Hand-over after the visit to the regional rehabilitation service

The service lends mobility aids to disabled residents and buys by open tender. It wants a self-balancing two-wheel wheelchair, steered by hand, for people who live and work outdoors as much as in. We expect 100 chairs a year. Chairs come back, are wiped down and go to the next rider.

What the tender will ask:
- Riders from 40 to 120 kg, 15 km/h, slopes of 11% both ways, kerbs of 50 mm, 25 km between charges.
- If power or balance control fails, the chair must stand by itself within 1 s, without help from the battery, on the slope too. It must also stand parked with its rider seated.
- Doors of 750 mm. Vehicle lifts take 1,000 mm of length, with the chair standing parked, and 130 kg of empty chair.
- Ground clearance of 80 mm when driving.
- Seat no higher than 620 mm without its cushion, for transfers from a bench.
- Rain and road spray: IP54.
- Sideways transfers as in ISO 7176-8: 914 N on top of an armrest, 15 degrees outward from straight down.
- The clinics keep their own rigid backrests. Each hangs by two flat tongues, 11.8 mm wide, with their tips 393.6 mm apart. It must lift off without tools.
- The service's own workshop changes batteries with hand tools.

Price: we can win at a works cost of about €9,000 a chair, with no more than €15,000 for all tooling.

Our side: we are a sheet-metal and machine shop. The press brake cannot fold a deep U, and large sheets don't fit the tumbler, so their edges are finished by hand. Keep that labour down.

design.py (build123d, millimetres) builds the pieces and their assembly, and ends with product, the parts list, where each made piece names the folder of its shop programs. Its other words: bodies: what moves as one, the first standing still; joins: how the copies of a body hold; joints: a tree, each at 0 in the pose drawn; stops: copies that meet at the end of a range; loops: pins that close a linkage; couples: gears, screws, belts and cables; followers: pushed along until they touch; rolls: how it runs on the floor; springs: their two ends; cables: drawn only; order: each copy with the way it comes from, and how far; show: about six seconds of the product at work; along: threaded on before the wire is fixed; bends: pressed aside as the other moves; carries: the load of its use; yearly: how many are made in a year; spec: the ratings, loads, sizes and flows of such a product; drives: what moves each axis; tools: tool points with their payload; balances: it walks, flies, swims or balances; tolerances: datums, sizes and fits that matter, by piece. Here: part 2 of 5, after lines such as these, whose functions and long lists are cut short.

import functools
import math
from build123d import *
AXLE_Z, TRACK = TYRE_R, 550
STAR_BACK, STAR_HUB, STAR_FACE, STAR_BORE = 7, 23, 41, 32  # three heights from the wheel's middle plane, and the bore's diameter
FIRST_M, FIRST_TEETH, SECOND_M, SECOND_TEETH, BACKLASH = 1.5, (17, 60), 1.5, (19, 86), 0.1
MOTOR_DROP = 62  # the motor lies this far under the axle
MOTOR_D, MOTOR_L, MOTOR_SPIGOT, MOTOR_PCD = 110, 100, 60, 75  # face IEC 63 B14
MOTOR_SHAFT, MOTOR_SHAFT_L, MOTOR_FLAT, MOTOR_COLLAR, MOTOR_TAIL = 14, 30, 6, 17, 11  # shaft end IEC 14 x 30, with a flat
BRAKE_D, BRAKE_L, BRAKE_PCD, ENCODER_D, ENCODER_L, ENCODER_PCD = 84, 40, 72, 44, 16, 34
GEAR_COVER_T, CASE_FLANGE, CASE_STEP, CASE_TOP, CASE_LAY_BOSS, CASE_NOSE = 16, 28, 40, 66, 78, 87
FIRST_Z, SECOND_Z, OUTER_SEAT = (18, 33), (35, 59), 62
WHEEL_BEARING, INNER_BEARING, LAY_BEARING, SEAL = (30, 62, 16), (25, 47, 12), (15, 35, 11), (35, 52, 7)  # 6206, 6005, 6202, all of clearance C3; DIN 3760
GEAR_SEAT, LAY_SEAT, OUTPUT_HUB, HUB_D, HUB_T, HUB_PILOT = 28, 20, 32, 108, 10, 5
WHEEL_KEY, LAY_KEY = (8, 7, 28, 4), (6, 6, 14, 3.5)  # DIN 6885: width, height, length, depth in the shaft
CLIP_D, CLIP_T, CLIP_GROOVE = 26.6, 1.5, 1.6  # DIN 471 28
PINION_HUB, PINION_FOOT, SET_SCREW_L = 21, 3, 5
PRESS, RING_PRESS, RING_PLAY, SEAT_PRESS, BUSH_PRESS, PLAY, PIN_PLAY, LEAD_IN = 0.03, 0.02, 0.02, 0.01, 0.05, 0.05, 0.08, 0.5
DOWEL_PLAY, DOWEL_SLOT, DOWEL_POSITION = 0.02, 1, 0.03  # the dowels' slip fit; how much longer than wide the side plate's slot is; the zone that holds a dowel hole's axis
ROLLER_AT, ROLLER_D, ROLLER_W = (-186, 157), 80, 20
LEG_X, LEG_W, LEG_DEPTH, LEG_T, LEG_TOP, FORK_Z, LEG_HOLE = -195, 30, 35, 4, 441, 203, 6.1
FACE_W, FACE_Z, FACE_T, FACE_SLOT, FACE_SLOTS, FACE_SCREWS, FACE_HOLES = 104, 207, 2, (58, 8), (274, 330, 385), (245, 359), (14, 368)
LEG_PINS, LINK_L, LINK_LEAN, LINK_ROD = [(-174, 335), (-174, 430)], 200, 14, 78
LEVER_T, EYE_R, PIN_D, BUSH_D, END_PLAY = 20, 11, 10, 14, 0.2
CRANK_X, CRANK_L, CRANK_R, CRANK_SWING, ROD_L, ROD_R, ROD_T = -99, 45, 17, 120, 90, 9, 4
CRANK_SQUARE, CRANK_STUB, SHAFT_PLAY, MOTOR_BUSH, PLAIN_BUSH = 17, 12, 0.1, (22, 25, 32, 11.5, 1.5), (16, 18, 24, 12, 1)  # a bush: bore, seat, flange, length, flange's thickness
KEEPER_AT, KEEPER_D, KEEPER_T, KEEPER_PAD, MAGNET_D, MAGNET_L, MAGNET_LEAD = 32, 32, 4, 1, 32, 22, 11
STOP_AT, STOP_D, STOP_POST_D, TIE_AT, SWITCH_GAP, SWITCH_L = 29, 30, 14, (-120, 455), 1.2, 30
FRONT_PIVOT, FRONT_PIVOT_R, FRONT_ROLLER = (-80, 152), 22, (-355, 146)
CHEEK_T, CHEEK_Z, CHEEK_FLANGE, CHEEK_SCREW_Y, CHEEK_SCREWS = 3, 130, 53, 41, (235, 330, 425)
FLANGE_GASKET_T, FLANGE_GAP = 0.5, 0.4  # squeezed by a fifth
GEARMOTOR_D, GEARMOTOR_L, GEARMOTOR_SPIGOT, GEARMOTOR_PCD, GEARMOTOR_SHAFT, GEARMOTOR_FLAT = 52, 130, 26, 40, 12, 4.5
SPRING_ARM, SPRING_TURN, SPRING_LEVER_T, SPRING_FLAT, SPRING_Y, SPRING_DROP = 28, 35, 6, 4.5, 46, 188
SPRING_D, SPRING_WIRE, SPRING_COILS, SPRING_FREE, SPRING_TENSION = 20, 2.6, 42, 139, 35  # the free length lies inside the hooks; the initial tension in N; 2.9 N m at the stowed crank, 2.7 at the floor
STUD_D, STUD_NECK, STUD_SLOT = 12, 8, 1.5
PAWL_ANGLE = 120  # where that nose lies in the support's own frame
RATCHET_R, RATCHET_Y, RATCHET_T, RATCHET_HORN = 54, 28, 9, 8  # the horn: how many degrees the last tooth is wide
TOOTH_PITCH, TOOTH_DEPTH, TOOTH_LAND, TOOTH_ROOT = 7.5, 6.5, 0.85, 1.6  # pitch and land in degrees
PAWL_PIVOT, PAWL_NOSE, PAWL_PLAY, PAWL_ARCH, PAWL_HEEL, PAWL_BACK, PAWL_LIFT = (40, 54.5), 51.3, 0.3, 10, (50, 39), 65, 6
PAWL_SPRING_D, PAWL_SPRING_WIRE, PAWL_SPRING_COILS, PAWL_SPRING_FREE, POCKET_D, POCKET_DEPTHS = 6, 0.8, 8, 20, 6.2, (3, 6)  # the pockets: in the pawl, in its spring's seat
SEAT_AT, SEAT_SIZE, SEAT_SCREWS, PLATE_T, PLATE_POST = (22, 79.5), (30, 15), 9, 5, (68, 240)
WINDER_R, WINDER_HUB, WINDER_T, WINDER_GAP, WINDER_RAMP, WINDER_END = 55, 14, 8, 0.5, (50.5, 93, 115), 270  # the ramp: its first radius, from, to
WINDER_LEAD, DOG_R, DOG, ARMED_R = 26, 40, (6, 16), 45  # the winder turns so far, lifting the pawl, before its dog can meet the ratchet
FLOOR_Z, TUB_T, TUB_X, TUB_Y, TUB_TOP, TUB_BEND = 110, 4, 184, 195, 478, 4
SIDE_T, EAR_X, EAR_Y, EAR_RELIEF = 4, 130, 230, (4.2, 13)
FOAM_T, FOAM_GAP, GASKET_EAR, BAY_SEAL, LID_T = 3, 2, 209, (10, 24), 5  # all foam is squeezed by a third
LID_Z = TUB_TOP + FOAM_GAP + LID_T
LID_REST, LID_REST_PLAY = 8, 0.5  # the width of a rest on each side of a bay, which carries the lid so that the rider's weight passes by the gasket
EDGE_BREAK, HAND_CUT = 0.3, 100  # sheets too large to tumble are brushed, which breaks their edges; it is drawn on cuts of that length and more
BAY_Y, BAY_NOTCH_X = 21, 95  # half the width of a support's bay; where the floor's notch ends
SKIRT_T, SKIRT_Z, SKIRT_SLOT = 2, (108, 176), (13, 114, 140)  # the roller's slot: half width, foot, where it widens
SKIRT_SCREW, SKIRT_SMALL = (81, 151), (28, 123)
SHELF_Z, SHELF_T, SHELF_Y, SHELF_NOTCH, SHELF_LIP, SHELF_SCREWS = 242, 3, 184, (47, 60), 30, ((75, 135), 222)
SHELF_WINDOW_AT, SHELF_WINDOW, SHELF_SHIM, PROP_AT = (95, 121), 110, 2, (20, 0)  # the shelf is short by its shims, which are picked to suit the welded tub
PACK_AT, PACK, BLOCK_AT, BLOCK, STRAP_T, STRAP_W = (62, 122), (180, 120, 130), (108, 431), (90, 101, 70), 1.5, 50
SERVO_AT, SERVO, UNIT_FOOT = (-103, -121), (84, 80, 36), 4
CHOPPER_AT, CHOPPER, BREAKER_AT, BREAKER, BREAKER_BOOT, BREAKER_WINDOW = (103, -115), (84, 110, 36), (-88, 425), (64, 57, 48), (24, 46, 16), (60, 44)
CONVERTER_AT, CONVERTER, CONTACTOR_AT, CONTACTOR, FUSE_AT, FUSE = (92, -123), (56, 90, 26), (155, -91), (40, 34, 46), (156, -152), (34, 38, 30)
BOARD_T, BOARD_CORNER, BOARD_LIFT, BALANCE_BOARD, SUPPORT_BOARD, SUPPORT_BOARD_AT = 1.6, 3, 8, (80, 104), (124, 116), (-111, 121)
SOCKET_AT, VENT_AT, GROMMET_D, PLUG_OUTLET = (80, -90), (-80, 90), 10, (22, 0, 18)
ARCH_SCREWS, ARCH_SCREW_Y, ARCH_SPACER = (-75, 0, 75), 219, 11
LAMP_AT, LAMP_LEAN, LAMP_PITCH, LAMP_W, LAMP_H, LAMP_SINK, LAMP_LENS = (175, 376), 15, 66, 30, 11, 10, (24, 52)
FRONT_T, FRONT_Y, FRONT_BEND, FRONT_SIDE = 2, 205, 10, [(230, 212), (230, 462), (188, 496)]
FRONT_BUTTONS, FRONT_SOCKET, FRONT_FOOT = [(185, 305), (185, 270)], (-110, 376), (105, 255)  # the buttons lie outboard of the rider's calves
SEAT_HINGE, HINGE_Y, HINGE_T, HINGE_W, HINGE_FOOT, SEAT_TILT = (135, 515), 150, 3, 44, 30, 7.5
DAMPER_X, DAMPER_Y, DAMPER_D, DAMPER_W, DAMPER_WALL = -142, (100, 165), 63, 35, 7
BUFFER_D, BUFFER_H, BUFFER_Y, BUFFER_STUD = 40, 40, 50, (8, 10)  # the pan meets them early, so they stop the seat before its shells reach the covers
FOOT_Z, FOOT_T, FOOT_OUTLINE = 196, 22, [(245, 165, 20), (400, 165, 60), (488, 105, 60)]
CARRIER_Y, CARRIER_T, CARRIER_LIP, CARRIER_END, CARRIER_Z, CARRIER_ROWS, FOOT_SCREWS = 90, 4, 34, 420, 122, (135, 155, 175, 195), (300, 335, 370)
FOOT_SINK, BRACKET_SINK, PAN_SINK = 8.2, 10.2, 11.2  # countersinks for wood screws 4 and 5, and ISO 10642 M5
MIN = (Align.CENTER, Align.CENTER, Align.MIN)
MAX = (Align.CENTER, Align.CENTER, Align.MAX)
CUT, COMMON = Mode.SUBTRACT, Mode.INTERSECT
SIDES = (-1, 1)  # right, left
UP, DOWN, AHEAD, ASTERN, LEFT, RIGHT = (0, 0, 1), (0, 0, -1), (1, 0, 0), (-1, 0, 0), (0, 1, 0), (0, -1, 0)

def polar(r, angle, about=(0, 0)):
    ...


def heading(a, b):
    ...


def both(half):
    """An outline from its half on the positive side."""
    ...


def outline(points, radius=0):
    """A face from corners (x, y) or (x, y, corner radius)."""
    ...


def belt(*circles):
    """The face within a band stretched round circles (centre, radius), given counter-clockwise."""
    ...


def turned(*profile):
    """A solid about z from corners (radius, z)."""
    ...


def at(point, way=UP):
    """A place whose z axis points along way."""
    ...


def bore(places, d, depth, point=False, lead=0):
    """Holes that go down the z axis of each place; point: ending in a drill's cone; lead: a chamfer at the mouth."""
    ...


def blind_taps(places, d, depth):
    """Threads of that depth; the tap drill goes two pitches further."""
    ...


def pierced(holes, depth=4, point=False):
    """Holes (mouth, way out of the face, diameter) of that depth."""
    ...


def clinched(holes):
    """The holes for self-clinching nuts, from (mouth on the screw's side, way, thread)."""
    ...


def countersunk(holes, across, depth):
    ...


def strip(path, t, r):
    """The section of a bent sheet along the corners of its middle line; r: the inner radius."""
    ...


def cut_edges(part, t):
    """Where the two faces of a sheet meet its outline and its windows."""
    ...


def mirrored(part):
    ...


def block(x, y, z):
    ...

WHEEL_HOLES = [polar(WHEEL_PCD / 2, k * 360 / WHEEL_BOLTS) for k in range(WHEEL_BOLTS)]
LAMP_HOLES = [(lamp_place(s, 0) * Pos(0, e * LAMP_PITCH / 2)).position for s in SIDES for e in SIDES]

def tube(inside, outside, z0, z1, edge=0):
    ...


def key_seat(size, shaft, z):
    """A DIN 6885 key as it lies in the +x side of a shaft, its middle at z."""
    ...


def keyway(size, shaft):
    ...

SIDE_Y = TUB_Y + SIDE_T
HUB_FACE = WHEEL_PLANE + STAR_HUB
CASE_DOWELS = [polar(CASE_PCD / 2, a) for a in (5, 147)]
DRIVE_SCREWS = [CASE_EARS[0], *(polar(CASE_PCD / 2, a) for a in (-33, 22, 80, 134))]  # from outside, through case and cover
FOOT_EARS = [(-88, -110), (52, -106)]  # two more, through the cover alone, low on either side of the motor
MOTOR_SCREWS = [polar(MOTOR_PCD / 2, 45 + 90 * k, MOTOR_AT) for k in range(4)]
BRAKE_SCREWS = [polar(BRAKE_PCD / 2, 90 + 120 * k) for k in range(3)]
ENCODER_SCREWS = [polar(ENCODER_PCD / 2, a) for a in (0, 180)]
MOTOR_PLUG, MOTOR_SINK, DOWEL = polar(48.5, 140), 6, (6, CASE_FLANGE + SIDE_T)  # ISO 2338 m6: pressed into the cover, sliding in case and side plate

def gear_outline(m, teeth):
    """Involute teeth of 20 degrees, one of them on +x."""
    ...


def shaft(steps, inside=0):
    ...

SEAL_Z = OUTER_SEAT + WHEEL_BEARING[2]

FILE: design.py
WHEEL_SHAFT = [(INNER_BEARING[0] + SEAT_PRESS, GEAR_COVER_T - INNER_BEARING[2], GEAR_COVER_T), (GEAR_SEAT + PRESS, GEAR_COVER_T, OUTER_SEAT + 0.5), (WHEEL_BEARING[0] + SEAT_PRESS, OUTER_SEAT + 0.5, SEAL_Z),
               (SEAL[0], SEAL_Z, HUB_FACE - HUB_T), (HUB_D, HUB_FACE - HUB_T, HUB_FACE), (STAR_BORE - PLAY, HUB_FACE, HUB_FACE + HUB_PILOT)]
WHEEL_KEY_Z, LAY_KEY_Z = (OUTPUT_HUB + OUTER_SEAT) / 2, sum(FIRST_Z) / 2
LAYSHAFT = [(LAY_BEARING[0] + SEAT_PRESS, GEAR_COVER_T - LAY_BEARING[2], GEAR_COVER_T), (LAY_SEAT + PRESS, GEAR_COVER_T, FIRST_Z[1]), (SECOND_M * (SECOND_TEETH[0] + 2), FIRST_Z[1], SECOND_Z[1] + 1),
            (LAY_SEAT, SECOND_Z[1] + 1, OUTER_SEAT), (LAY_BEARING[0] + SEAT_PRESS, OUTER_SEAT, OUTER_SEAT + LAY_BEARING[2])]
OUTPUT_GEAR = [(38, OUTPUT_HUB, SECOND_Z[0]), (SECOND_M * (SECOND_TEETH[1] + 2), *SECOND_Z), (38, SECOND_Z[1], OUTER_SEAT)]
FIRST_GEAR = [(FIRST_M * (FIRST_TEETH[1] + 2), *FIRST_Z)]
MOTOR_PINION = [(PINION_HUB, PINION_FOOT, FIRST_Z[0] - 1), (FIRST_M * (FIRST_TEETH[0] + 2), FIRST_Z[0] - 1, FIRST_Z[1])]
PINION_TAP = ((0, PINION_HUB / 2, (PINION_FOOT + FIRST_Z[0] - 1) / 2), LEFT, 4)
OUTPUT_WINDOWS, OUTPUT_WINDOW_D = [polar(38, 30 + 60 * k) for k in range(6)], 24


def gear(steps, m, teeth):
    """A blank from its steps, with teeth on the largest."""
    with BuildPart() as p:
        add(shaft([(min(d, m * (teeth - 3)), z0, z1) for d, z0, z1 in steps]))
        _, z0, z1 = max(steps)
        extrude(Pos(0, 0, z0) * gear_outline(m, teeth), z1 - z0, dir=UP)
    return p.part


def make_wheel_shaft():
    with BuildPart() as p:
        add(shaft(WHEEL_SHAFT))
        add(tube(CLIP_D, 40, OUTPUT_HUB - CLIP_GROOVE, OUTPUT_HUB), mode=CUT)
        add(key_seat(WHEEL_KEY, GEAR_SEAT, WHEEL_KEY_Z), mode=CUT)
        add(bore([(*h, HUB_FACE) for h in WHEEL_HOLES], 8, HUB_T), mode=CUT)
    return p.part


def make_output_gear():
    with BuildPart() as p:
        add(gear(OUTPUT_GEAR, SECOND_M, SECOND_TEETH[1]))
        add(bore([(0, 0, OUTER_SEAT)], GEAR_SEAT, OUTER_SEAT, lead=LEAD_IN), mode=CUT)
        extrude(keyway(WHEEL_KEY, GEAR_SEAT), OUTER_SEAT, dir=UP, mode=CUT)
        add(bore([(*h, OUTER_SEAT) for h in OUTPUT_WINDOWS], OUTPUT_WINDOW_D, OUTER_SEAT), mode=CUT)
    return p.part


def make_layshaft():
    with BuildPart() as p:
        add(gear(LAYSHAFT, SECOND_M, SECOND_TEETH[0]))
        add(key_seat(LAY_KEY, LAY_SEAT, LAY_KEY_Z), mode=CUT)
    return p.part


def make_first_gear():
    with BuildPart() as p:
        add(gear(FIRST_GEAR, FIRST_M, FIRST_TEETH[1]))
        add(bore([(0, 0, FIRST_Z[1])], LAY_SEAT, FIRST_Z[1], lead=LEAD_IN), mode=CUT)
        extrude(keyway(LAY_KEY, LAY_SEAT), FIRST_Z[1], dir=UP, mode=CUT)
    return p.part


def make_motor_pinion():
    with BuildPart() as p:
        add(gear(MOTOR_PINION, FIRST_M, FIRST_TEETH[0]))
        add(bore([at((0, 0, MOTOR_PINION[0][1]), DOWN)], MOTOR_SHAFT, FIRST_Z[1], lead=LEAD_IN), mode=CUT)
        add(pierced([PINION_TAP], PINION_HUB / 2), mode=CUT)
    return p.part


def make_circlip():
    with BuildPart() as p:
        add(tube(CLIP_D, 33, OUTPUT_HUB - CLIP_T, OUTPUT_HUB))
        add(block((-20, 0), (-2, 2), (0, 50)), mode=CUT)
    return p.part


def make_motor_case():
    r, hole, tail = MOTOR_D / 2, MOTOR_COLLAR / 2 + 0.1, MOTOR_TAIL / 2 + 0.1
    with BuildPart() as p:
        add(turned((hole, 2.5), (MOTOR_SPIGOT / 2 - 0.02, 2.5), (MOTOR_SPIGOT / 2 - 0.02, 0), (r, 0), (r, -14), (r - 2, -14), (r - 2, 14 - MOTOR_L), (r, 14 - MOTOR_L), (r, -MOTOR_L), (tail, -MOTOR_L),
                   (tail, 18 - MOTOR_L), (28, 18 - MOTOR_L), (28, -18), (hole, -18)))
        add(bore([(x, y + MOTOR_DROP, 0) for x, y in MOTOR_SCREWS], 5, 12) + bore([at((*h, -MOTOR_L), DOWN) for h in BRAKE_SCREWS], 4, 12), mode=CUT)
        with Locations((*MOTOR_PLUG, -MOTOR_L)):
            Cylinder(5.5, 12, align=MAX)
    return p.part


def make_motor_rotor():
    with BuildPart() as p:
        add(shaft([(MOTOR_TAIL + 0.02, 4 - MOTOR_L - BRAKE_L - ENCODER_L, 18.2 - MOTOR_L), (55, 18.2 - MOTOR_L, -18.2), (MOTOR_COLLAR, -18.2, PINION_FOOT), (MOTOR_SHAFT + RING_PRESS, PINION_FOOT, MOTOR_SHAFT_L)]))
        add(block((-10, 10), (MOTOR_FLAT, 10), (PINION_TAP[0][2] - 4, PINION_TAP[0][2] + 4)), mode=CUT)
    return p.part


def make_brake_magnet():
    with BuildPart() as p:
        add(turned((7, -BRAKE_L), (BRAKE_D / 2, -BRAKE_L), (BRAKE_D / 2, -15), (BRAKE_D / 2 - 2, -15), (BRAKE_D / 2 - 2, -3), (BRAKE_D / 2, -3), (BRAKE_D / 2, 0), (7, 0), (7, -3), (30, -3), (30, -11), (7, -11)))
        add(bore([(*h, 0) for h in BRAKE_SCREWS], 4.5, BRAKE_L) + bore([at((*h, -BRAKE_L), DOWN) for h in ENCODER_SCREWS], 3, 8), mode=CUT)
    return p.part


def make_encoder_head():
    with BuildPart() as p:
        add(turned((0, -ENCODER_L), (ENCODER_D / 2, -ENCODER_L), (ENCODER_D / 2, 0), (6, 0), (6, -3), (13, -3), (13, -13), (0, -13)))
        add(bore([(*h, 0) for h in ENCODER_SCREWS], 3.4, ENCODER_L), mode=CUT)
    return p.part


# ---------------------------------------------------------------- supports: levers lie flat, their pivot on z
LINK_PIVOTS = [polar(LINK_L, LINK_LEAN - 90, pin) for pin in LEG_PINS]
ROD_PIN = polar(LINK_ROD, 90 + LINK_LEAN, LINK_PIVOTS[1])
KNEE = (CRANK_X, ROD_PIN[1] + math.sqrt(ROD_L**2 - (CRANK_X - ROD_PIN[0]) ** 2))
CRANK_AT = (CRANK_X, KNEE[1] - CRANK_L)
STOP_POST = polar(CRANK_R + STOP_D / 2, 180 + CRANK_SWING, polar(STOP_AT, 90 + CRANK_SWING, CRANK_AT))
SPRING_HOOK, SPRING_ANCHOR = polar(SPRING_ARM, 90 + SPRING_TURN, CRANK_AT), (CRANK_X, CRANK_AT[1] - SPRING_DROP)
SPRING_FITTED, SPRING_HOOKED = (math.dist(SPRING_HOOK, SPRING_ANCHOR) + more for more in (-STUD_D, STUD_NECK))  # between the studs; inside the hooks, which lie round their necks
FORK_W, CHEEK_Y = LEG_W - 2 * LEG_T, BAY_Y + CHEEK_T
BAY_BACK = CRANK_X + CRANK_R + KEEPER_PAD + KEEPER_T + MAGNET_L
SPRING_LEVER_Y, BAY_TAIL = CHEEK_Y + PLAIN_BUSH[4] + END_PLAY, CHEEK_Y + 4
BAY_POSTS = [*LINK_PIVOTS, FRONT_PIVOT, STOP_POST, TIE_AT]
FRONT_EYES = [tuple(v - u for u, v in zip(FRONT_PIVOT, p)) for p in (ROD_PIN, FRONT_ROLLER)]
AXLE_L = LEVER_T + 2 * (FORK_W + 0.5)


def lever(shape, eyes):
    with BuildPart() as p:
        extrude(shape, LEVER_T / 2, dir=UP, both=True)
        for place, d in eyes:
            add(bore([(*place, LEVER_T / 2)], d, LEVER_T, lead=LEAD_IN), mode=CUT)
    return p.part


def link_outline():
    return belt(((0, 0), EYE_R), ((LINK_L, 0), EYE_R))


LINK_EYES = [(x, 0) for x in (0, LINK_ROD, LINK_L)]


def make_link():
    return lever(link_outline(), [(eye, BUSH_D) for eye in LINK_EYES])


def front_arm_outline():
    with BuildSketch() as s:
        add(belt(((0, 0), FRONT_PIVOT_R), (FRONT_EYES[0], EYE_R)))
        add(belt(((0, 0), FRONT_PIVOT_R), (FRONT_EYES[1], EYE_R + 1)))
        fillet(s.vertices().sort_by_distance((-30, 20, 0))[0], 50)
    return s.sketch


def make_front_arm():
    return lever(front_arm_outline(), [((0, 0), BUSH_D), (FRONT_EYES[0], BUSH_D), (FRONT_EYES[1], PIN_D)])


def crank_outline():
    return belt(((0, 0), CRANK_R), ((-CRANK_L, 0), CRANK_R))


def make_crank():
    with BuildPart() as p:
        add(lever(crank_outline(), [((-CRANK_L, 0), BUSH_D)]))
        Box(CRANK_SQUARE, CRANK_SQUARE, LEVER_T, mode=CUT)
        add(pierced(CRANK_TAPS[:1], CRANK_R) + blind_taps([at(*CRANK_TAPS[1][:2])], 4, KEEPER_THREAD), mode=CUT)
    return p.part


KEEPER_HOLE, KEEPER_SINK, KEEPER_THREAD = 4.5, 9.4, 14
CRANK_TAPS = [((CRANK_R, 0, 0), AHEAD, 4), ((-KEEPER_AT, CRANK_R, 0), LEFT, 4)]  # set screw, keeper
SHAFT_SQUARE, SHAFT_SHOULDER, SHAFT_END = CRANK_SQUARE - PLAY, CHEEK_Y + PLAIN_BUSH[4] - PLAIN_BUSH[3] - END_PLAY, SPRING_LEVER_Y + SPRING_LEVER_T - 0.3
CRANK_SHAFT = [(MOTOR_BUSH[0] - SHAFT_PLAY, -RATCHET_Y - RATCHET_T, SHAFT_SHOULDER), (PLAIN_BUSH[0] - SHAFT_PLAY, SHAFT_SHOULDER, SPRING_LEVER_Y), (CRANK_STUB, SPRING_LEVER_Y, SHAFT_END)]
SHAFT_SQUARES, SHAFT_THREAD = [(CRANK_SHAFT[0][1], -RATCHET_Y), (-LEVER_T / 2, SHAFT_SHOULDER)], 12  # for the ratchet, for the crank


def make_crank_shaft():
    """It runs in a bush in each cheek and takes the chair's weight from the crank to the ratchet: 275 N m for a shock of 3 kN at the rollers."""
    with BuildPart() as p:
        add(shaft(CRANK_SHAFT))
        for z0, z1 in SHAFT_SQUARES:
            with BuildSketch(Plane.XY.offset(z0)):
                Circle(MOTOR_BUSH[0])
                Rectangle(SHAFT_SQUARE, SHAFT_SQUARE, mode=CUT)
            extrude(amount=z1 - z0, mode=CUT)
        add(block((SPRING_FLAT, 10), (-10, 10), (SPRING_LEVER_Y, SHAFT_END)), mode=CUT)
        add(blind_taps([(0, 0, SHAFT_END)], 5, SHAFT_THREAD), mode=CUT)
    return p.part


def make_keeper():
    with BuildPart() as p:
        add(shaft([(KEEPER_D, 0, KEEPER_T)]))
        with Locations((0, 0, KEEPER_T)):
            CounterSinkHole(KEEPER_HOLE / 2, KEEPER_SINK / 2, counter_sink_angle=90)
    return p.part


def make_rod_plate():
    with BuildPart() as p:
        extrude(belt(((0, 0), ROD_R), ((ROD_L, 0), ROD_R)), ROD_T, dir=UP)
        add(bore([(x, 0, ROD_T) for x in (0, ROD_L)], 6.1, ROD_T), mode=CUT)
    return p.part


def make_spring_lever():
    with BuildPart() as p:
        with BuildSketch():
            add(belt(((0, 0), PLAIN_BUSH[2] / 2), (polar(SPRING_ARM, 180 + SPRING_TURN), 9)))
            with BuildSketch(mode=CUT):
                Circle(CRANK_STUB / 2 + 0.1)
                split(bisect_by=Plane.YZ.offset(SPRING_FLAT + 0.1), keep=Keep.BOTTOM)
            with Locations(polar(SPRING_ARM, 180 + SPRING_TURN)):
                Circle(3, mode=CUT)
        extrude(amount=SPRING_LEVER_T)
    return p.part


LEVER_STUD, ANCHOR_STUD = (SPRING_LEVER_T, SPRING_Y - SPRING_LEVER_Y - SPRING_LEVER_T), (10.5, SPRING_Y - CHEEK_Y)


def stud_sizes(thread, reach):
    """Steps, and grooves (diameter, from, to); reach: from the shoulder to the groove that takes the spring's hook."""
    return [(6, -thread, 0), (STUD_D, 0, reach + 5)], [(4.6, -1.5, 0), (STUD_NECK, reach - 1.5, reach + 1.5)]


def spring_stud(size):
    steps, grooves = stud_sizes(*size)
    with BuildPart() as p:
        add(shaft(steps))
        add([tube(d, 20, z0, z1) for d, z0, z1 in grooves], mode=CUT)
        with Locations((0, 0, steps[-1][2])):
            Box(20, STUD_SLOT, STUD_SLOT, align=MAX, mode=CUT)
    return p.part


def make_lever_stud():
    return spring_stud(LEVER_STUD)


def make_anchor_stud():
    return spring_stud(ANCHOR_STUD)


def make_support_spring():
    return tube(SPRING_D - 2 * SPRING_WIRE, SPRING_D, 0, SPRING_FITTED)


POST_THREAD = 14
SHORT_POST, LONG_POST, ROLLER_AXLE = [(PIN_D - PIN_PLAY, -FORK_W / 2, FORK_W / 2)], [(PIN_D - PIN_PLAY, -BAY_Y, BAY_Y)], [(PIN_D + PRESS, -AXLE_L / 2, AXLE_L / 2)]
THICK_POST = [(STOP_POST_D, -BAY_Y, BAY_Y)]  # it carries the buffer that catches the crank at the end of its swing
SHORT_BUSH, LONG_BUSH = ([(BUSH_D + BUSH_PRESS, z0 + END_PLAY, z1 - END_PLAY)] for _, z0, z1 in SHORT_POST + LONG_POST)


def pivot_post(steps):
    with BuildPart() as p:
        add(shaft(steps))
        add(blind_taps([at((0, 0, s * steps[-1][2]), (0, 0, s)) for s in SIDES], 6, POST_THREAD), mode=CUT)
    return p.part


def make_short_post():
    return shaft(SHORT_POST, 6)


def make_long_post():
    return pivot_post(LONG_POST)


def make_stop_post():
    return pivot_post(THICK_POST)


def make_roller_axle():
    return pivot_post(ROLLER_AXLE)


def make_short_bush():
    return shaft(SHORT_BUSH, PIN_D)


def make_long_bush():
    return shaft(LONG_BUSH, PIN_D)


def make_roller_core():
    w, hub = ROLLER_W / 2, FORK_W / 2 - END_PLAY
    half = [(PIN_D / 2 + 0.08, hub), (9, hub), (9, 6), (23, 6), (24, w - 1), (27, w - 1)]
    return turned(*half, *((r, -z) for r, z in reversed(half)))


def make_roller_tread():
    w = ROLLER_W / 2
    return turned((27, -w), (ROLLER_D / 2, -w, 8), (ROLLER_D / 2, w, 8), (27, w))


def leg_outline():
    """The leg from the side: a straight channel whose flanges run out in a round-ended fork."""
    end = LEG_X + LEG_DEPTH
    r = ROLLER_AT[0] - LEG_X
    return outline([(LEG_X, LEG_TOP), (LEG_X, ROLLER_AT[1] - r, r - 0.5), (ROLLER_AT[0] + r - 2, ROLLER_AT[1] - r, r - 1), (end, FORK_Z + 12, 30), (end, LEG_TOP)])


def fork_gap():
    return Plane.YZ.offset(LEG_X) * outline(both([(FORK_W / 2, ROLLER_AT[1] - 22), (FORK_W / 2, FORK_Z)]), 4.5)


LEG_TAPS = [((LEG_X, 0, z), ASTERN, 4) for z in FACE_SCREWS]


def make_leg():
    with BuildPart() as p:
        with BuildSketch(Plane.XZ):
            add(leg_outline())
            with Locations(*LEG_PINS, ROLLER_AT):
                Circle(LEG_HOLE / 2, mode=CUT)
        extrude(amount=LEG_W / 2, both=True)
        add(block((LEG_X + LEG_T, 0), (-FORK_W / 2, FORK_W / 2), (0, LEG_TOP)), mode=CUT)
        extrude(fork_gap(), LEG_T, dir=AHEAD, mode=CUT)
        add(pierced(LEG_TAPS), mode=CUT)
    return p.part


def make_leg_face():
    with BuildPart() as p:
        with BuildSketch(Plane.YZ.offset(LEG_X)):
            add(outline(both([(FACE_W / 2, FACE_Z), (FACE_W / 2, LEG_TOP)]), 5))
            with Locations(*((0, z) for z in FACE_SLOTS)):
                RectangleRounded(*FACE_SLOT, 2, mode=CUT)
            with Locations(*((0, z) for z in FACE_SCREWS)):
                Circle(2.25, mode=CUT)
            with Locations(*((s * FACE_HOLES[0], FACE_HOLES[1]) for s in SIDES)):
                Circle(2.25, mode=CUT)
        extrude(amount=-FACE_T)
    return p.part


LOCK_TURN, LOCK_Y, PLATE_Y = PAWL_ANGLE - 90, CHEEK_Y + FORK_W / 2, CHEEK_Y + FORK_W
WINDER_Y, KNEE_HEAD = PLATE_Y - WINDER_GAP - WINDER_T / 2, FORK_W / 2 + ROD_T + 3.3
LOCK_POSTS = [PAWL_PIVOT, polar(*PLATE_POST), *((SEAT_AT[0] + e * SEAT_SCREWS, SEAT_AT[1]) for e in SIDES)]  # between motor cheek and motor plate: two posts, and the seat of the pawl's spring
ARMED_AT, GEARMOTOR_SCREWS = polar(ARMED_R, WINDER_END), [polar(GEARMOTOR_PCD / 2, 45 + 90 * k) for k in range(4)]
RATCHET_TURN = -CRANK_SWING / 2  # the ratchet is drawn with the middle of its teeth on +y
SQUARE_TURN = -LOCK_TURN - RATCHET_TURN
RATCHET_TAP = ((*polar(CRANK_R, SQUARE_TURN - 90), 0), (*polar(1, SQUARE_TURN - 90), 0), 4)
WINDER_SWING, WINDER_TAP = CRANK_SWING + WINDER_LEAD, ((WINDER_HUB, 0, 0), AHEAD, 4)
DOG_AT = polar(DOG_R, 90 + RATCHET_HORN + math.degrees(math.acos(CRANK_R / RATCHET_R) - math.acos((CRANK_R + DOG[0] / 2) / DOG_R)) + WINDER_SWING)
POCKETS = [((SEAT_AT[0], PAWL_BACK, 0), LEFT, POCKET_D), ((0, -SEAT_SIZE[1] / 2, 0), RIGHT, POCKET_D)]
SEAT_TAPS = [((e * SEAT_SCREWS, 0, FORK_W / 2), UP, 6) for e in SIDES]
PAWL_SPRING_FOOT = PAWL_BACK - POCKET_DEPTHS[0]
PAWL_SPRING_FITTED = SEAT_AT[1] - SEAT_SIZE[1] / 2 + POCKET_DEPTHS[1] - PAWL_SPRING_FOOT


def in_bay(p):
    """A point of the lock, as (x, z) of the rear support."""
    return polar(math.hypot(*p), heading((0, 0), p) + LOCK_TURN, CRANK_AT)


def hub_corner(first, last, r):
    """Where the tangents from a sector's ends (radius, angle) to its hub meet, rounded to the hub."""
    a, b = last[1] + math.degrees(math.acos(r / last[0])), first[1] + 360 - math.degrees(math.acos(r / first[0]))
    return (*polar(r / math.cos(math.radians(b - a) / 2), (a + b) / 2), r)


def ratchet_outline(teeth=True):
    """The teeth's steep flanks are radial; without teeth, the blank."""
    flanks = [90 + RATCHET_TURN + k * TOOTH_PITCH for k in range(round(CRANK_SWING / TOOTH_PITCH) + 1)]
    first, last = (RATCHET_R, flanks[0] - TOOTH_PITCH), (RATCHET_R, flanks[-1] + RATCHET_HORN)
    edge = [polar(*first)]
    for a in flanks:
        edge += [polar(RATCHET_R, a - TOOTH_PITCH + TOOTH_LAND), (*polar(RATCHET_R - TOOTH_DEPTH, a), TOOTH_ROOT)] * teeth + [polar(RATCHET_R, a)]
    return outline([*edge, polar(*last), hub_corner(first, last, CRANK_R)])


def make_ratchet():
    with BuildPart() as p:
        extrude(ratchet_outline(), RATCHET_T / 2, dir=UP, both=True)
        Box(CRANK_SQUARE, CRANK_SQUARE, RATCHET_T, rotation=(0, 0, SQUARE_TURN), mode=CUT)
        add(pierced([RATCHET_TAP], CRANK_R), mode=CUT)
    return p.part


def pawl_outline():
    """The nose lies on a tooth's back. The pivot lies 2 outside the line of the load, which so draws the nose in."""
    root, (x, y) = RATCHET_R - TOOTH_DEPTH, polar(RATCHET_R, 90 - TOOTH_PITCH + TOOTH_LAND)
    slope = (y - root) / x
    return outline([(PAWL_PLAY, PAWL_NOSE), ((PAWL_NOSE - root) / slope, PAWL_NOSE), (PAWL_ARCH, root + slope * PAWL_ARCH, 6.5), (*PAWL_HEEL, 9), (PAWL_HEEL[0], PAWL_BACK, 9), (PAWL_PLAY, PAWL_BACK, 3)])


def make_pawl():
    with BuildPart() as p:
        add(lever(pawl_outline(), [(PAWL_PIVOT, BUSH_D)]))
        add(pierced(POCKETS[:1], POCKET_DEPTHS[0], True), mode=CUT)
    return p.part


def make_pawl_spring():
    return tube(PAWL_SPRING_D - 2 * PAWL_SPRING_WIRE, PAWL_SPRING_D, 0, PAWL_SPRING_FITTED)


def make_spring_seat():
    with BuildPart() as p:
        Box(*SEAT_SIZE, FORK_W)
        add(pierced(SEAT_TAPS, FORK_W) + pierced(POCKETS[1:], POCKET_DEPTHS[1], True), mode=CUT)
    return p.part


def winder_outline():
    """A ramp lifts the pawl onto the rim, which keeps it out while the dog turns the ratchet back."""
    low, start, end = WINDER_RAMP
    x, y, r = hub_corner((low, start), (WINDER_R, WINDER_END), WINDER_HUB)
    with BuildSketch() as s:
        with BuildLine():
            ThreePointArc(polar(low, start), polar((low + WINDER_R) / 2, (start + end) / 2), polar(WINDER_R, end))
            ThreePointArc(polar(WINDER_R, end), polar(WINDER_R, (end + WINDER_END) / 2), polar(WINDER_R, WINDER_END))
            FilletPolyline(polar(WINDER_R, WINDER_END), (x, y), polar(low, start), radius=r)
        make_face()
    return s.sketch


def winder_bore():
    with BuildSketch() as s:
        Circle(GEARMOTOR_SHAFT / 2 + PIN_PLAY)
        split(bisect_by=Plane.YZ.offset(GEARMOTOR_FLAT + PIN_PLAY), keep=Keep.BOTTOM)
        fillet(s.vertices().group_by(Axis.X)[-1], TOOTH_ROOT)
    return s.sketch


def make_winder():
    with BuildPart() as p:
        extrude(winder_outline(), WINDER_T / 2, dir=UP, both=True)
        extrude(winder_bore(), WINDER_T / 2, dir=UP, both=True, mode=CUT)
        add(bore([(*DOG_AT, WINDER_T / 2)], DOG[0], WINDER_T, lead=LEAD_IN) + pierced([WINDER_TAP], WINDER_HUB), mode=CUT)
    return p.part


PLATE_SINKS, PLATE_TAP = [((*h, PLATE_T), UP, 5.5) for h in GEARMOTOR_SCREWS], ((*ARMED_AT, PLATE_T), UP, 8)


def make_motor_plate():
    pawl, post, *seat = LOCK_POSTS
    face = ((0, 0), GEARMOTOR_D / 2 + 4)
    with BuildPart() as p:
        extrude(belt(face, (pawl, 9), (seat[1], 9), (seat[0], 9), face, (post, 9), (ARMED_AT, 10)), PLATE_T, dir=UP)
        add(bore([(*h, PLATE_T) for h in LOCK_POSTS], 6.1, PLATE_T) + bore([(0, 0, PLATE_T)], GEARMOTOR_SPIGOT + 0.2, PLATE_T) + pierced([PLATE_TAP], PLATE_T), mode=CUT)
        add(countersunk(PLATE_SINKS, PAN_SINK, PLATE_T), mode=CUT)
    return p.part


def cheek_nuts(side):
    return [((TUB_T - TUB_X + FLANGE_GAP, side * CHEEK_SCREW_Y, z), ASTERN, 6) for z in CHEEK_SCREWS]


def cheek_holes(side):
    """What is cut, what is reamed and what is tapped in the cheek on that side."""
    spot = lambda p, d: ((p[0], side * CHEEK_Y, p[1]), (0, side, 0), d)
    cut = [spot(p, 6.1) for p in BAY_POSTS]
    if side < 0:
        return cut + [spot(SPRING_ANCHOR, 6.4)], [spot(CRANK_AT, PLAIN_BUSH[1])], [spot(KNEE, 8)]
    cut += [((BAY_BACK + CHEEK_T, 0, CRANK_AT[1] + KEEPER_AT + z), AHEAD, d) for z, d in ((0, 4.5), (MAGNET_LEAD, 4))]
    return cut + [spot(in_bay(p), 6.1) for p in LOCK_POSTS], [spot(CRANK_AT, MOTOR_BUSH[1])], []


def cheek(side, tail):
    x, y = TUB_T - TUB_X + FLANGE_GAP + CHEEK_T / 2, side * (BAY_Y + CHEEK_T / 2)
    with BuildPart() as p:
        with BuildSketch(Plane.XY.offset(CHEEK_Z)):
            add(strip([(x, side * CHEEK_FLANGE), (x, y), *tail], CHEEK_T, CHEEK_T))
        extrude(amount=TUB_TOP - CHEEK_Z)
        add(pierced(sum(cheek_holes(side), clinched(cheek_nuts(side)))), mode=CUT)
    return p.part


def make_motor_cheek():
    return cheek(1, [(BAY_BACK + CHEEK_T / 2, BAY_Y + CHEEK_T / 2), (BAY_BACK + CHEEK_T / 2, -BAY_TAIL)])


def make_plain_cheek():
    return cheek(-1, [(BAY_BACK - FOAM_GAP, -BAY_Y - CHEEK_T / 2)])


def make_flange_gasket():
    """Between a cheek's flange and the tub's end wall, from the bay's seal up to the lid's."""
    low, high = FLOOR_Z + TUB_T + BAY_SEAL[1], TUB_TOP + FOAM_GAP - FOAM_T
    with BuildPart() as p:
        with BuildSketch(Plane.YZ):
            with Locations((0, (low + high) / 2)):
                Rectangle(2 * (CHEEK_FLANGE - CHEEK_SCREW_Y), high - low)
            with Locations(*((0, z) for z in CHEEK_SCREWS)):
                Circle(4.5, mode=CUT)
        extrude(amount=FLANGE_GASKET_T)
    return p.part


def make_bay_seal():
    """A foam strip laid round the floor's notch; the cheeks stand in it."""
    wide, high = BAY_SEAL
    back, floor = BAY_BACK + (CHEEK_T - wide) / 2, FLOOR_Z + TUB_T
    with BuildPart() as p:
        with BuildSketch(Plane.XZ):
            add(outline([(TUB_T - TUB_X, floor, TUB_BEND), (back + wide, floor), (back + wide, floor + high), (TUB_T - TUB_X, floor + high)]))
        extrude(amount=BAY_Y + wide, both=True)
        add(block((-TUB_X, back), (-BAY_Y, BAY_Y), (0, TUB_TOP)), mode=CUT)
    return p.part


def make_cheek_seal():
    return block((BAY_BACK - FOAM_T, BAY_BACK), (-BAY_TAIL, -BAY_Y), (FLOOR_Z + TUB_T + BAY_SEAL[1], TUB_TOP + FOAM_GAP - FOAM_T))


GEARMOTOR_REACH = PLATE_T + WINDER_GAP + WINDER_T - END_PLAY


def make_gearmotor_case():
    r, hole = GEARMOTOR_D / 2, GEARMOTOR_SHAFT / 2 + 0.05
    with BuildPart() as p:
        add(turned((hole, 3), (GEARMOTOR_SPIGOT / 2, 3), (GEARMOTOR_SPIGOT / 2, 0), (r, 0), (r, -58), (r - 2, -58), (r - 2, -GEARMOTOR_L), (0, -GEARMOTOR_L), (0, -20), (10, -20), (10, -12), (hole, -12)))
        add(bore([(*h, 0) for h in GEARMOTOR_SCREWS], 5, 10), mode=CUT)
    return p.part


def make_gearmotor_shaft():
    with BuildPart() as p:
        add(shaft([(19.6, -19.8, -12.2), (GEARMOTOR_SHAFT - 0.02, -12.2, GEARMOTOR_REACH)]))
        add(block((GEARMOTOR_FLAT, 10), (-10, 10), (PLATE_T - 1, GEARMOTOR_REACH)), mode=CUT)
    return p.part


def make_magnet():
    with BuildPart() as p:
        Cylinder(MAGNET_D / 2, MAGNET_L, align=MIN)
        add(bore([at((0, 0, 0), DOWN)], 4, 10), mode=CUT)
    return p.part


def make_buffer():
    d, length = BUFFER_STUD
    return turned((0, -length), (d / 2, -length), (d / 2, 0), (BUFFER_D / 2, 0), (BUFFER_D / 2, BUFFER_H), (0, BUFFER_H))


# ---------------------------------------------------------------- chassis, drawn where it sits
FLOOR_TOP, WALL_X = FLOOR_Z + TUB_T, TUB_X - TUB_T
LID_SCREWS = [(s * (EAR_X - 14), ARCH_SCREW_Y) for s in SIDES]
STRAP_REACH = BLOCK[1] / 2 + 0.3 + STRAP_T
STRAP_SCREWS = [(0, s * (STRAP_REACH + 10)) for s in SIDES]
HINGE_SCREWS = [(e * 13, FORK_W / 2 + HINGE_FOOT - 9) for e in SIDES]
DAMPERS = [(DAMPER_X, s * y) for s in SIDES for y in DAMPER_Y]
CARRIER_HOLE_Y = CARRIER_Y + CARRIER_LIP - 11
BLOCK_PLACE = Plane((BLOCK_AT[0], -TUB_Y, BLOCK_AT[1]), UP, LEFT).location  # on the right side plate, under the lid


def feet(size, count=2):
    """The screw holes of a boxed unit with a flange on its two y sides."""
    return [(x, s * (size[1] / 2 + 6)) for s in SIDES for x in ((0,) if count == 2 else (10 - size[0] / 2, size[0] / 2 - 10))]


def corners(size):
    return [(a * (size[0] / 2 - 5), b * (size[1] / 2 - 5)) for a in SIDES for b in SIDES]


def spots(middle, holes, signs=(1,)):
    return [(s * (middle[0] + x), s * (middle[1] + y)) for s in signs for x, y in holes]


def on_ends(holes, d, ends=SIDES):
    return [((e * TUB_X, s * y, z), (e, 0, 0), d) for e in ends for s in SIDES for y, z in holes]


PACK_FEET = [(a * (PACK[0] / 2 + 11), b * 40) for a in SIDES for b in SIDES]
STANDOFF_AT = [(h.Y, h.Z) for h in LAMP_HOLES if h.Y > 0]
BREAKER_PLACE, BREAKER_SCREWS = Plane((WALL_X, *BREAKER_AT), UP, AHEAD).location, [(e * (BREAKER[0] / 2 - 6), 0) for e in SIDES]  # behind the front wall, its handle through it
TUB_HOLES = on_ends([(CHEEK_SCREW_Y, z) for z in CHEEK_SCREWS], 6.6) + on_ends([(y, SHELF_SCREWS[1]) for y in SHELF_SCREWS[0]], 5.5) + on_ends([LAMP_AT], GROMMET_D)
TUB_HOLES += [(tuple((BREAKER_PLACE * Pos(*h, TUB_T)).position), AHEAD, 4.5) for h in BREAKER_SCREWS]

TUB_TAPS = on_ends(STANDOFF_AT, 4) + on_ends([FRONT_FOOT], 4, [1]) + on_ends([SKIRT_SMALL], 4, [-1]) + [((*h, FLOOR_TOP), UP, 4) for h in (PROP_AT, *spots(SERVO_AT, feet(SERVO, 4), SIDES), *spots(CHOPPER_AT, feet(CHOPPER, 4)))]
TUB_NUTS = on_ends([SKIRT_SCREW], 6, [-1]) + on_ends([(CARRIER_HOLE_Y, z) for z in CARRIER_ROWS], 6, [1])
STRAP_HOLES = [(tuple((BLOCK_PLACE * Pos(*h)).position), LEFT, 4.5) for h in STRAP_SCREWS]
STRAP_NUTS = [((*h, 0), DOWN, 4) for h in STRAP_SCREWS]
SIDE_DOWEL, SIDE_SLOT = ((u, -SIDE_Y, AXLE_Z + v) for u, v in CASE_DOWELS)  # the slot points at the hole: it takes the drive's torque, and leaves the dowels' distance free
SIDE_SLOT_W, SIDE_SLOT_ANGLE = DOWEL[0] + PLAY, heading(*CASE_DOWELS)
EAR_NUTS = [((x, -ARCH_SCREW_Y, TUB_TOP), UP, 5) for x in (*ARCH_SCREWS, *(x for x, _ in LID_SCREWS))]
DRIVE_NUTS = [((u, -SIDE_Y, AXLE_Z + v), RIGHT, 8) for u, v in DRIVE_SCREWS + FOOT_EARS]
LID_HOLES = [(x, s * y) for s in SIDES for (x, y, _), _, _ in EAR_NUTS]
LID_TAPS = [((*h, LID_Z), UP, d) for d, holes in ((5, DAMPERS), (BUFFER_STUD[0], [(DAMPER_X, s * BUFFER_Y) for s in SIDES]), (12, [VENT_AT]),
            (5, [(SEAT_HINGE[0] + x, s * HINGE_Y + e * y) for s in SIDES for e in SIDES for x, y in HINGE_SCREWS])) for h in holes]
SHELF_NUTS = [((*h, SHELF_Z), UP, d) for d, holes in ((5, spots(PACK_AT, PACK_FEET, (1, -1))), (4, spots(CONVERTER_AT, feet(CONVERTER)) + spots(CONTACTOR_AT, feet(CONTACTOR)) + spots(FUSE_AT, feet(FUSE)))) for h in holes]
SHELF_X = (-WALL_X, WALL_X - SHELF_SHIM)
LIP_NUTS = [((x, s * y, SHELF_SCREWS[1]), (e, 0, 0), 5) for x, e in zip(SHELF_X, SIDES) for s in SIDES for y in SHELF_SCREWS[0]]
BOARD_POSTS = corners(BALANCE_BOARD) + spots(SUPPORT_BOARD_AT, corners(SUPPORT_BOARD))
SHELF_HOLES = [((*h, SHELF_Z), UP, 4.2) for h in (*BOARD_POSTS, PROP_AT)] + clinched(SHELF_NUTS + LIP_NUTS)


def tub_half(end, edge_break):
    """An end wall with half the floor; the brake can't bend so deep a U in one."""
    x, z = end * (TUB_X - TUB_T / 2), FLOOR_Z + TUB_T / 2
    with BuildPart() as p:
        with BuildSketch(Plane.XZ):
            add(strip([(0, z), (x, z), (x, TUB_TOP)], TUB_T, TUB_BEND))
        extrude(amount=TUB_Y, both=True)
        with Locations((x, 0, TUB_TOP)):  # the lid's rests
            Box(TUB_T, 2 * (BAY_Y + LID_REST), FOAM_GAP, align=MIN)
        with BuildSketch():
            with Locations((end * (BAY_NOTCH_X + 50), 0)):
                RectangleRounded(100, 2 * BAY_Y, 6)
        extrude(amount=LID_Z, mode=CUT)
        if end > 0:
            with BuildSketch(BREAKER_PLACE):
                RectangleRounded(BREAKER_BOOT[0] + 1, BREAKER_BOOT[1] + 1, 3)
            extrude(amount=TUB_T, mode=CUT)
        if edge_break:
            chamfer(cut_edges(p.part, TUB_T), edge_break)
        add(pierced(at_end(TUB_HOLES + TUB_TAPS + clinched(TUB_NUTS), end)), mode=CUT)
    return p.part


def at_end(holes, end):
    return [hole for hole in holes if hole[0][0] * end > 0]


def make_rear_tub_half(edge_break=EDGE_BREAK):
    return tub_half(-1, edge_break)


def make_front_tub_half(edge_break=EDGE_BREAK):
    return tub_half(1, edge_break)


def make_side_plate(edge_break=EDGE_BREAK):
    y = -TUB_Y - SIDE_T / 2
    with BuildPart() as p:
        with BuildSketch(Plane.XZ.offset(TUB_Y)):
            add(outline(both([(TUB_X, FLOOR_Z, TUB_BEND + TUB_T), (TUB_X, TUB_TOP), (EAR_X + EAR_RELIEF[0], TUB_TOP), (EAR_X + EAR_RELIEF[0], TUB_TOP - EAR_RELIEF[1])])))
        extrude(amount=SIDE_T)
        with BuildSketch(Plane.YZ):
            add(strip([(y, TUB_TOP - 20), (y, TUB_TOP - SIDE_T / 2), (-EAR_Y, TUB_TOP - SIDE_T / 2)], SIDE_T, SIDE_T))
        extrude(amount=EAR_X, both=True)
        add(pierced([((0, -SIDE_Y, AXLE_Z - MOTOR_DROP), RIGHT, MOTOR_D + 2), *STRAP_HOLES, (SIDE_DOWEL, RIGHT, DOWEL[0] + DOWEL_PLAY), *clinched(EAR_NUTS + DRIVE_NUTS)]), mode=CUT)
        with BuildSketch(Plane.XZ.shift_origin((SIDE_SLOT[0], 0, SIDE_SLOT[2])).offset(TUB_Y)):
            SlotCenterToCenter(DOWEL_SLOT, SIDE_SLOT_W, rotation=SIDE_SLOT_ANGLE)
        extrude(amount=SIDE_T, mode=CUT)
        if edge_break:
            chamfer(cut_edges(p.part, SIDE_T), edge_break)
    return p.part


def make_slot_filler():
    """Welded into the relief slot at each end of a side plate's ear."""
    with BuildPart() as p:
        Box(SIDE_T, SIDE_T, EAR_RELIEF[1], align=MAX)
    return p.part


def lid_outline(ear):
    quarter = [(TUB_X, SIDE_Y, 4), (EAR_X, SIDE_Y, 4), (EAR_X, ear, 5)]
    return outline(both([(x, -y, r) for x, y, r in reversed(quarter)] + quarter))


def make_lid():
    with BuildPart() as p:
        extrude(Pos(0, 0, LID_Z) * lid_outline(EAR_Y), LID_T, dir=DOWN)
        add(pierced(LID_TAPS + [((*h, LID_Z), UP, 5.5) for h in LID_HOLES] + [((*SOCKET_AT, LID_Z), UP, 12.2)], LID_T), mode=CUT)
    return p.part


def make_lid_gasket():
    """A frame on the walls, with a tongue over each support's bay. It is notched round the lid's rests, and seals behind them on the cheeks."""
    x, y, tongue = WALL_X - 5, BAY_Y + BAY_SEAL[0], -BAY_BACK - BAY_SEAL[0]
    with BuildPart() as p:
        with BuildSketch(Plane.XY.offset(LID_Z - LID_T)):
            add(lid_outline(GASKET_EAR))
            add(outline(both([(x, 4 - TUB_Y), (x, -y), (tongue, -y), (tongue, y), (x, y), (x, TUB_Y - 4)]), 6), mode=CUT)
            with Locations(*((e * TUB_X, 0) for e in SIDES)):
                Rectangle(2 * (TUB_T + FLANGE_GAP), 2 * (BAY_Y + LID_REST + LID_REST_PLAY), mode=CUT)
        extrude(amount=-FOAM_T)
    return p.part


def make_shelf():
    rear, front, z = SHELF_X[0] + SHELF_T / 2, SHELF_X[1] - SHELF_T / 2, SHELF_Z - SHELF_T / 2
    with BuildPart() as p:
        with BuildSketch(Plane.XZ):
            add(strip([(rear, SHELF_Z - SHELF_LIP), (rear, z), (front, z), (front, SHELF_Z - SHELF_LIP)], SHELF_T, SHELF_T))
        extrude(amount=SHELF_Y, both=True)
        with BuildSketch():
            with Locations(*((e * (SHELF_NOTCH[0] + 80), 0) for e in SIDES)):
                RectangleRounded(160, 2 * SHELF_NOTCH[1], 6)
            with Locations(*spots(SHELF_WINDOW_AT, [(0, 0)], SIDES)):  # the servo drives and the motors' plugs are reached through these
                RectangleRounded(SHELF_WINDOW, SHELF_WINDOW, 4)
        extrude(amount=SHELF_Z, mode=CUT)
        add(pierced(SHELF_HOLES), mode=CUT)
    return p.part


def make_shelf_shim():
    """It is slotted, and drops over its screw."""
    with BuildPart() as p:
        with BuildSketch():
            RectangleRounded(20, 20, 2)
            with Locations((0, -10)):
                SlotCenterToCenter(20, 5.4, rotation=90, mode=CUT)
        extrude(amount=SHELF_SHIM)
    return p.part


def make_rear_plate(edge_break=EDGE_BREAK):
    half, foot, wide = SKIRT_SLOT
    with BuildPart() as p:
        with BuildSketch(Plane.YZ.offset(-TUB_X)):
            add(outline(both([(SIDE_Y - 2, SKIRT_Z[0], 3), (SIDE_Y - 2, SKIRT_Z[1], 3), (BAY_Y, SKIRT_Z[1], 2), (BAY_Y, wide, 3), (half, wide - 8, 3), (half, foot, 3)])))
            for (y, z), d in ((SKIRT_SCREW, 6.6), (SKIRT_SMALL, 4.5)):
                with Locations((y, z), (-y, z)):
                    Circle(d / 2, mode=CUT)
        extrude(amount=-SKIRT_T)
        if edge_break:
            chamfer(cut_edges(p.part, SKIRT_T), edge_break)
    return p.part


def make_block_strap():
    y, z, x = STRAP_REACH - STRAP_T / 2, BLOCK[2] + FOAM_GAP + STRAP_T / 2, BLOCK[0] / 2 + 0.3 + STRAP_T / 2
    with BuildPart() as p:
        with BuildSketch(Plane.YZ):
            add(strip(both([(STRAP_REACH + 17, STRAP_T / 2), (y, STRAP_T / 2), (y, z)]), STRAP_T, STRAP_T))
        extrude(amount=STRAP_W / 2, both=True)
        with BuildSketch(Plane.XZ):
            add(strip(both([(x, z - 14), (x, z)]), STRAP_T, STRAP_T))
        extrude(amount=12, both=True)
        add(pierced(clinched(STRAP_NUTS)), mode=CUT)
    return p.part


FRONT_X = FRONT_SIDE[0][0] + FRONT_T / 2


def make_front_panel(edge_break=EDGE_BREAK):
    holes = [((s * y, z), 4.5) for s in SIDES for y, z in (*STANDOFF_AT, FRONT_FOOT)] + [(h, 12.2) for h in FRONT_BUTTONS] + [(FRONT_SOCKET, 20.2)]
    with BuildPart() as p:
        with BuildSketch(Plane.XZ):
            add(strip(FRONT_SIDE, FRONT_T, FRONT_BEND))
        extrude(amount=FRONT_Y, both=True)
        fillet(p.edges().filter_by(Axis.X).group_by(Axis.Z)[0], 20)
        add(pierced([((FRONT_X, *h), AHEAD, d) for h, d in holes]), mode=CUT)
        with BuildSketch(Plane.YZ.offset(FRONT_X)):  # a finger reaches the breaker's handle through this
            with Locations(BREAKER_AT):
                RectangleRounded(*BREAKER_WINDOW, 8)
        extrude(amount=-FRONT_T, mode=CUT)
        if edge_break:
            chamfer(cut_edges(p.part, FRONT_T), edge_break)
    return p.part


def foot_sinks(side):
    return [((x, side * CARRIER_HOLE_Y, FOOT_Z - CARRIER_T), DOWN, 4.5) for x in FOOT_SCREWS]


def make_left_foot_bracket():
    t, web, top = CARRIER_T, CARRIER_Y + CARRIER_T / 2, FOOT_Z - CARRIER_T / 2
    with BuildPart() as p:
        with BuildSketch(Plane.XZ.offset(-CARRIER_Y)):
            add(outline([(TUB_X + 2 * t, CARRIER_Z), (TUB_X + 30, CARRIER_Z, 20), (CARRIER_END, FOOT_Z - 26, 6), (CARRIER_END, FOOT_Z - 2 * t), (TUB_X + 2 * t, FOOT_Z - 2 * t)]))
        extrude(amount=-t)
        with BuildSketch(Plane.XY.offset(CARRIER_Z)):
            add(strip([(TUB_X + t / 2, CARRIER_Y + CARRIER_LIP), (TUB_X + t / 2, web), (TUB_X + 12, web)], t, t))
        extrude(amount=FOOT_Z - 2 * t - CARRIER_Z)
        with BuildSketch(Plane.YZ.offset(FOOT_OUTLINE[0][0])):
            add(strip([(web, FOOT_Z - 12), (web, top), (CARRIER_Y + CARRIER_LIP, top)], t, t))
        extrude(amount=CARRIER_END - FOOT_OUTLINE[0][0])
        add(pierced([((TUB_X + t, CARRIER_HOLE_Y, z), AHEAD, 6.6) for z in CARRIER_ROWS[:-1]]), mode=CUT)
        add(countersunk(foot_sinks(1), FOOT_SINK, t), mode=CUT)
    return p.part


def make_right_foot_bracket():
    return mirrored(make_left_foot_bracket())


def footboard_outline():
    return outline([*((x, -y, r) for x, y, r in FOOT_OUTLINE), *reversed(FOOT_OUTLINE)])


FOOT_EDGE, FOOT_PILOT = 5, 17.5
FOOT_PILOTS = [((x, s * CARRIER_HOLE_Y, 0), DOWN, 2.8) for s in SIDES for x in FOOT_SCREWS]


def make_footboard():
    with BuildPart() as p:
        extrude(footboard_outline(), FOOT_T, dir=UP)
        fillet(p.edges().group_by(Axis.Z)[-1], FOOT_EDGE)
        add(pierced(FOOT_PILOTS, FOOT_PILOT, True), mode=CUT)
    return p.part


# ---------------------------------------------------------------- batteries and electrics
def boxed_unit(size, holes, d, posts):
    """A cased unit on a flange; posts: its terminals and plugs on top, (x, y, diameter)."""
    with BuildPart() as p:
        Box(*size, align=MIN)
        fillet(p.edges().filter_by(Axis.Z), 4)
        Box(max(size[0], 2 * max(x for x, _ in holes) + 12), max(size[1], 2 * max(y for _, y in holes) + 12), UNIT_FOOT, align=MIN)
        add(bore([(*h, UNIT_FOOT) for h in holes], d, UNIT_FOOT), mode=CUT)
        for x, y, across in posts:
            with Locations((x, y, size[2])):
                Cylinder(across / 2, POST_H, align=MIN)
    return p.part


POST_H = 8
PACK_POSTS = [(-60, -30, 20), (-72, -48, 10)]  # power, CAN
SERVO_POSTS = [(-15, 10, 14), (10, -24, 14), (30, 28, 9), (12, 28, 9)]  # supply, motor, encoder, CAN
CHOPPER_POSTS = [(25, -35, 10)]
CONVERTER_POSTS = [(10, -30, 10), (-16, 30, 9)]  # 52 V in; 27 V out, with the remote switch
CONTACTOR_POSTS = [(10, -8, 12), (-11, 8, 12), (10, 8, 12), (-11, -8, 12)]  # in, right drive, left drive, in
FUSE_POSTS = [(8, 10, 9), (-8, 10, 9), (6, -10, 9), (-8, -10, 7)]  # feed, converter, charge socket, the socket's inhibit core
BREAKER_POSTS = [(x, y) for y in (-19, 0, 19) for x in (18, -18)]  # in and out of each pole: left pack, right pack, lead blocks
BLOCK_POLES = [(s * 30, -BLOCK[1] / 2 - 6, BLOCK[2] - 14) for s in SIDES]


def make_breaker():
    """Its front lies on z = 0; a rubber boot covers the handle and seals the opening."""
    with BuildPart() as p:
        Box(*BREAKER, align=MAX)
        with BuildSketch():
            RectangleRounded(*BREAKER_BOOT[:2], 3)
        extrude(amount=TUB_T + 2)
        Box(8, BREAKER_BOOT[1] - 6, BREAKER_BOOT[2], align=MIN)
        with Locations(*((*h, -BREAKER[2]) for h in BREAKER_POSTS)):
            Cylinder(5, POST_H, align=MAX)
        add(bore([(*h, 0) for h in BREAKER_SCREWS], 4, 8), mode=CUT)
    return p.part


def make_lead_block():
    with BuildPart() as p:
        Box(*BLOCK, align=MIN)
        fillet(p.edges(), 2)
        with Locations(*((x, y + 3.5, z) for x, y, z in BLOCK_POLES)):
            Box(6.3, 7, 2)
    return p.part


def board(size):
    with BuildPart() as p:
        with BuildSketch():
            RectangleRounded(*size, BOARD_CORNER)
            with Locations(*corners(size)):
                Circle(1.6, mode=CUT)
        extrude(amount=BOARD_T)
    return p.part


def make_balance_board():
    return board(BALANCE_BOARD)


def make_support_board():
    return board(SUPPORT_BOARD)
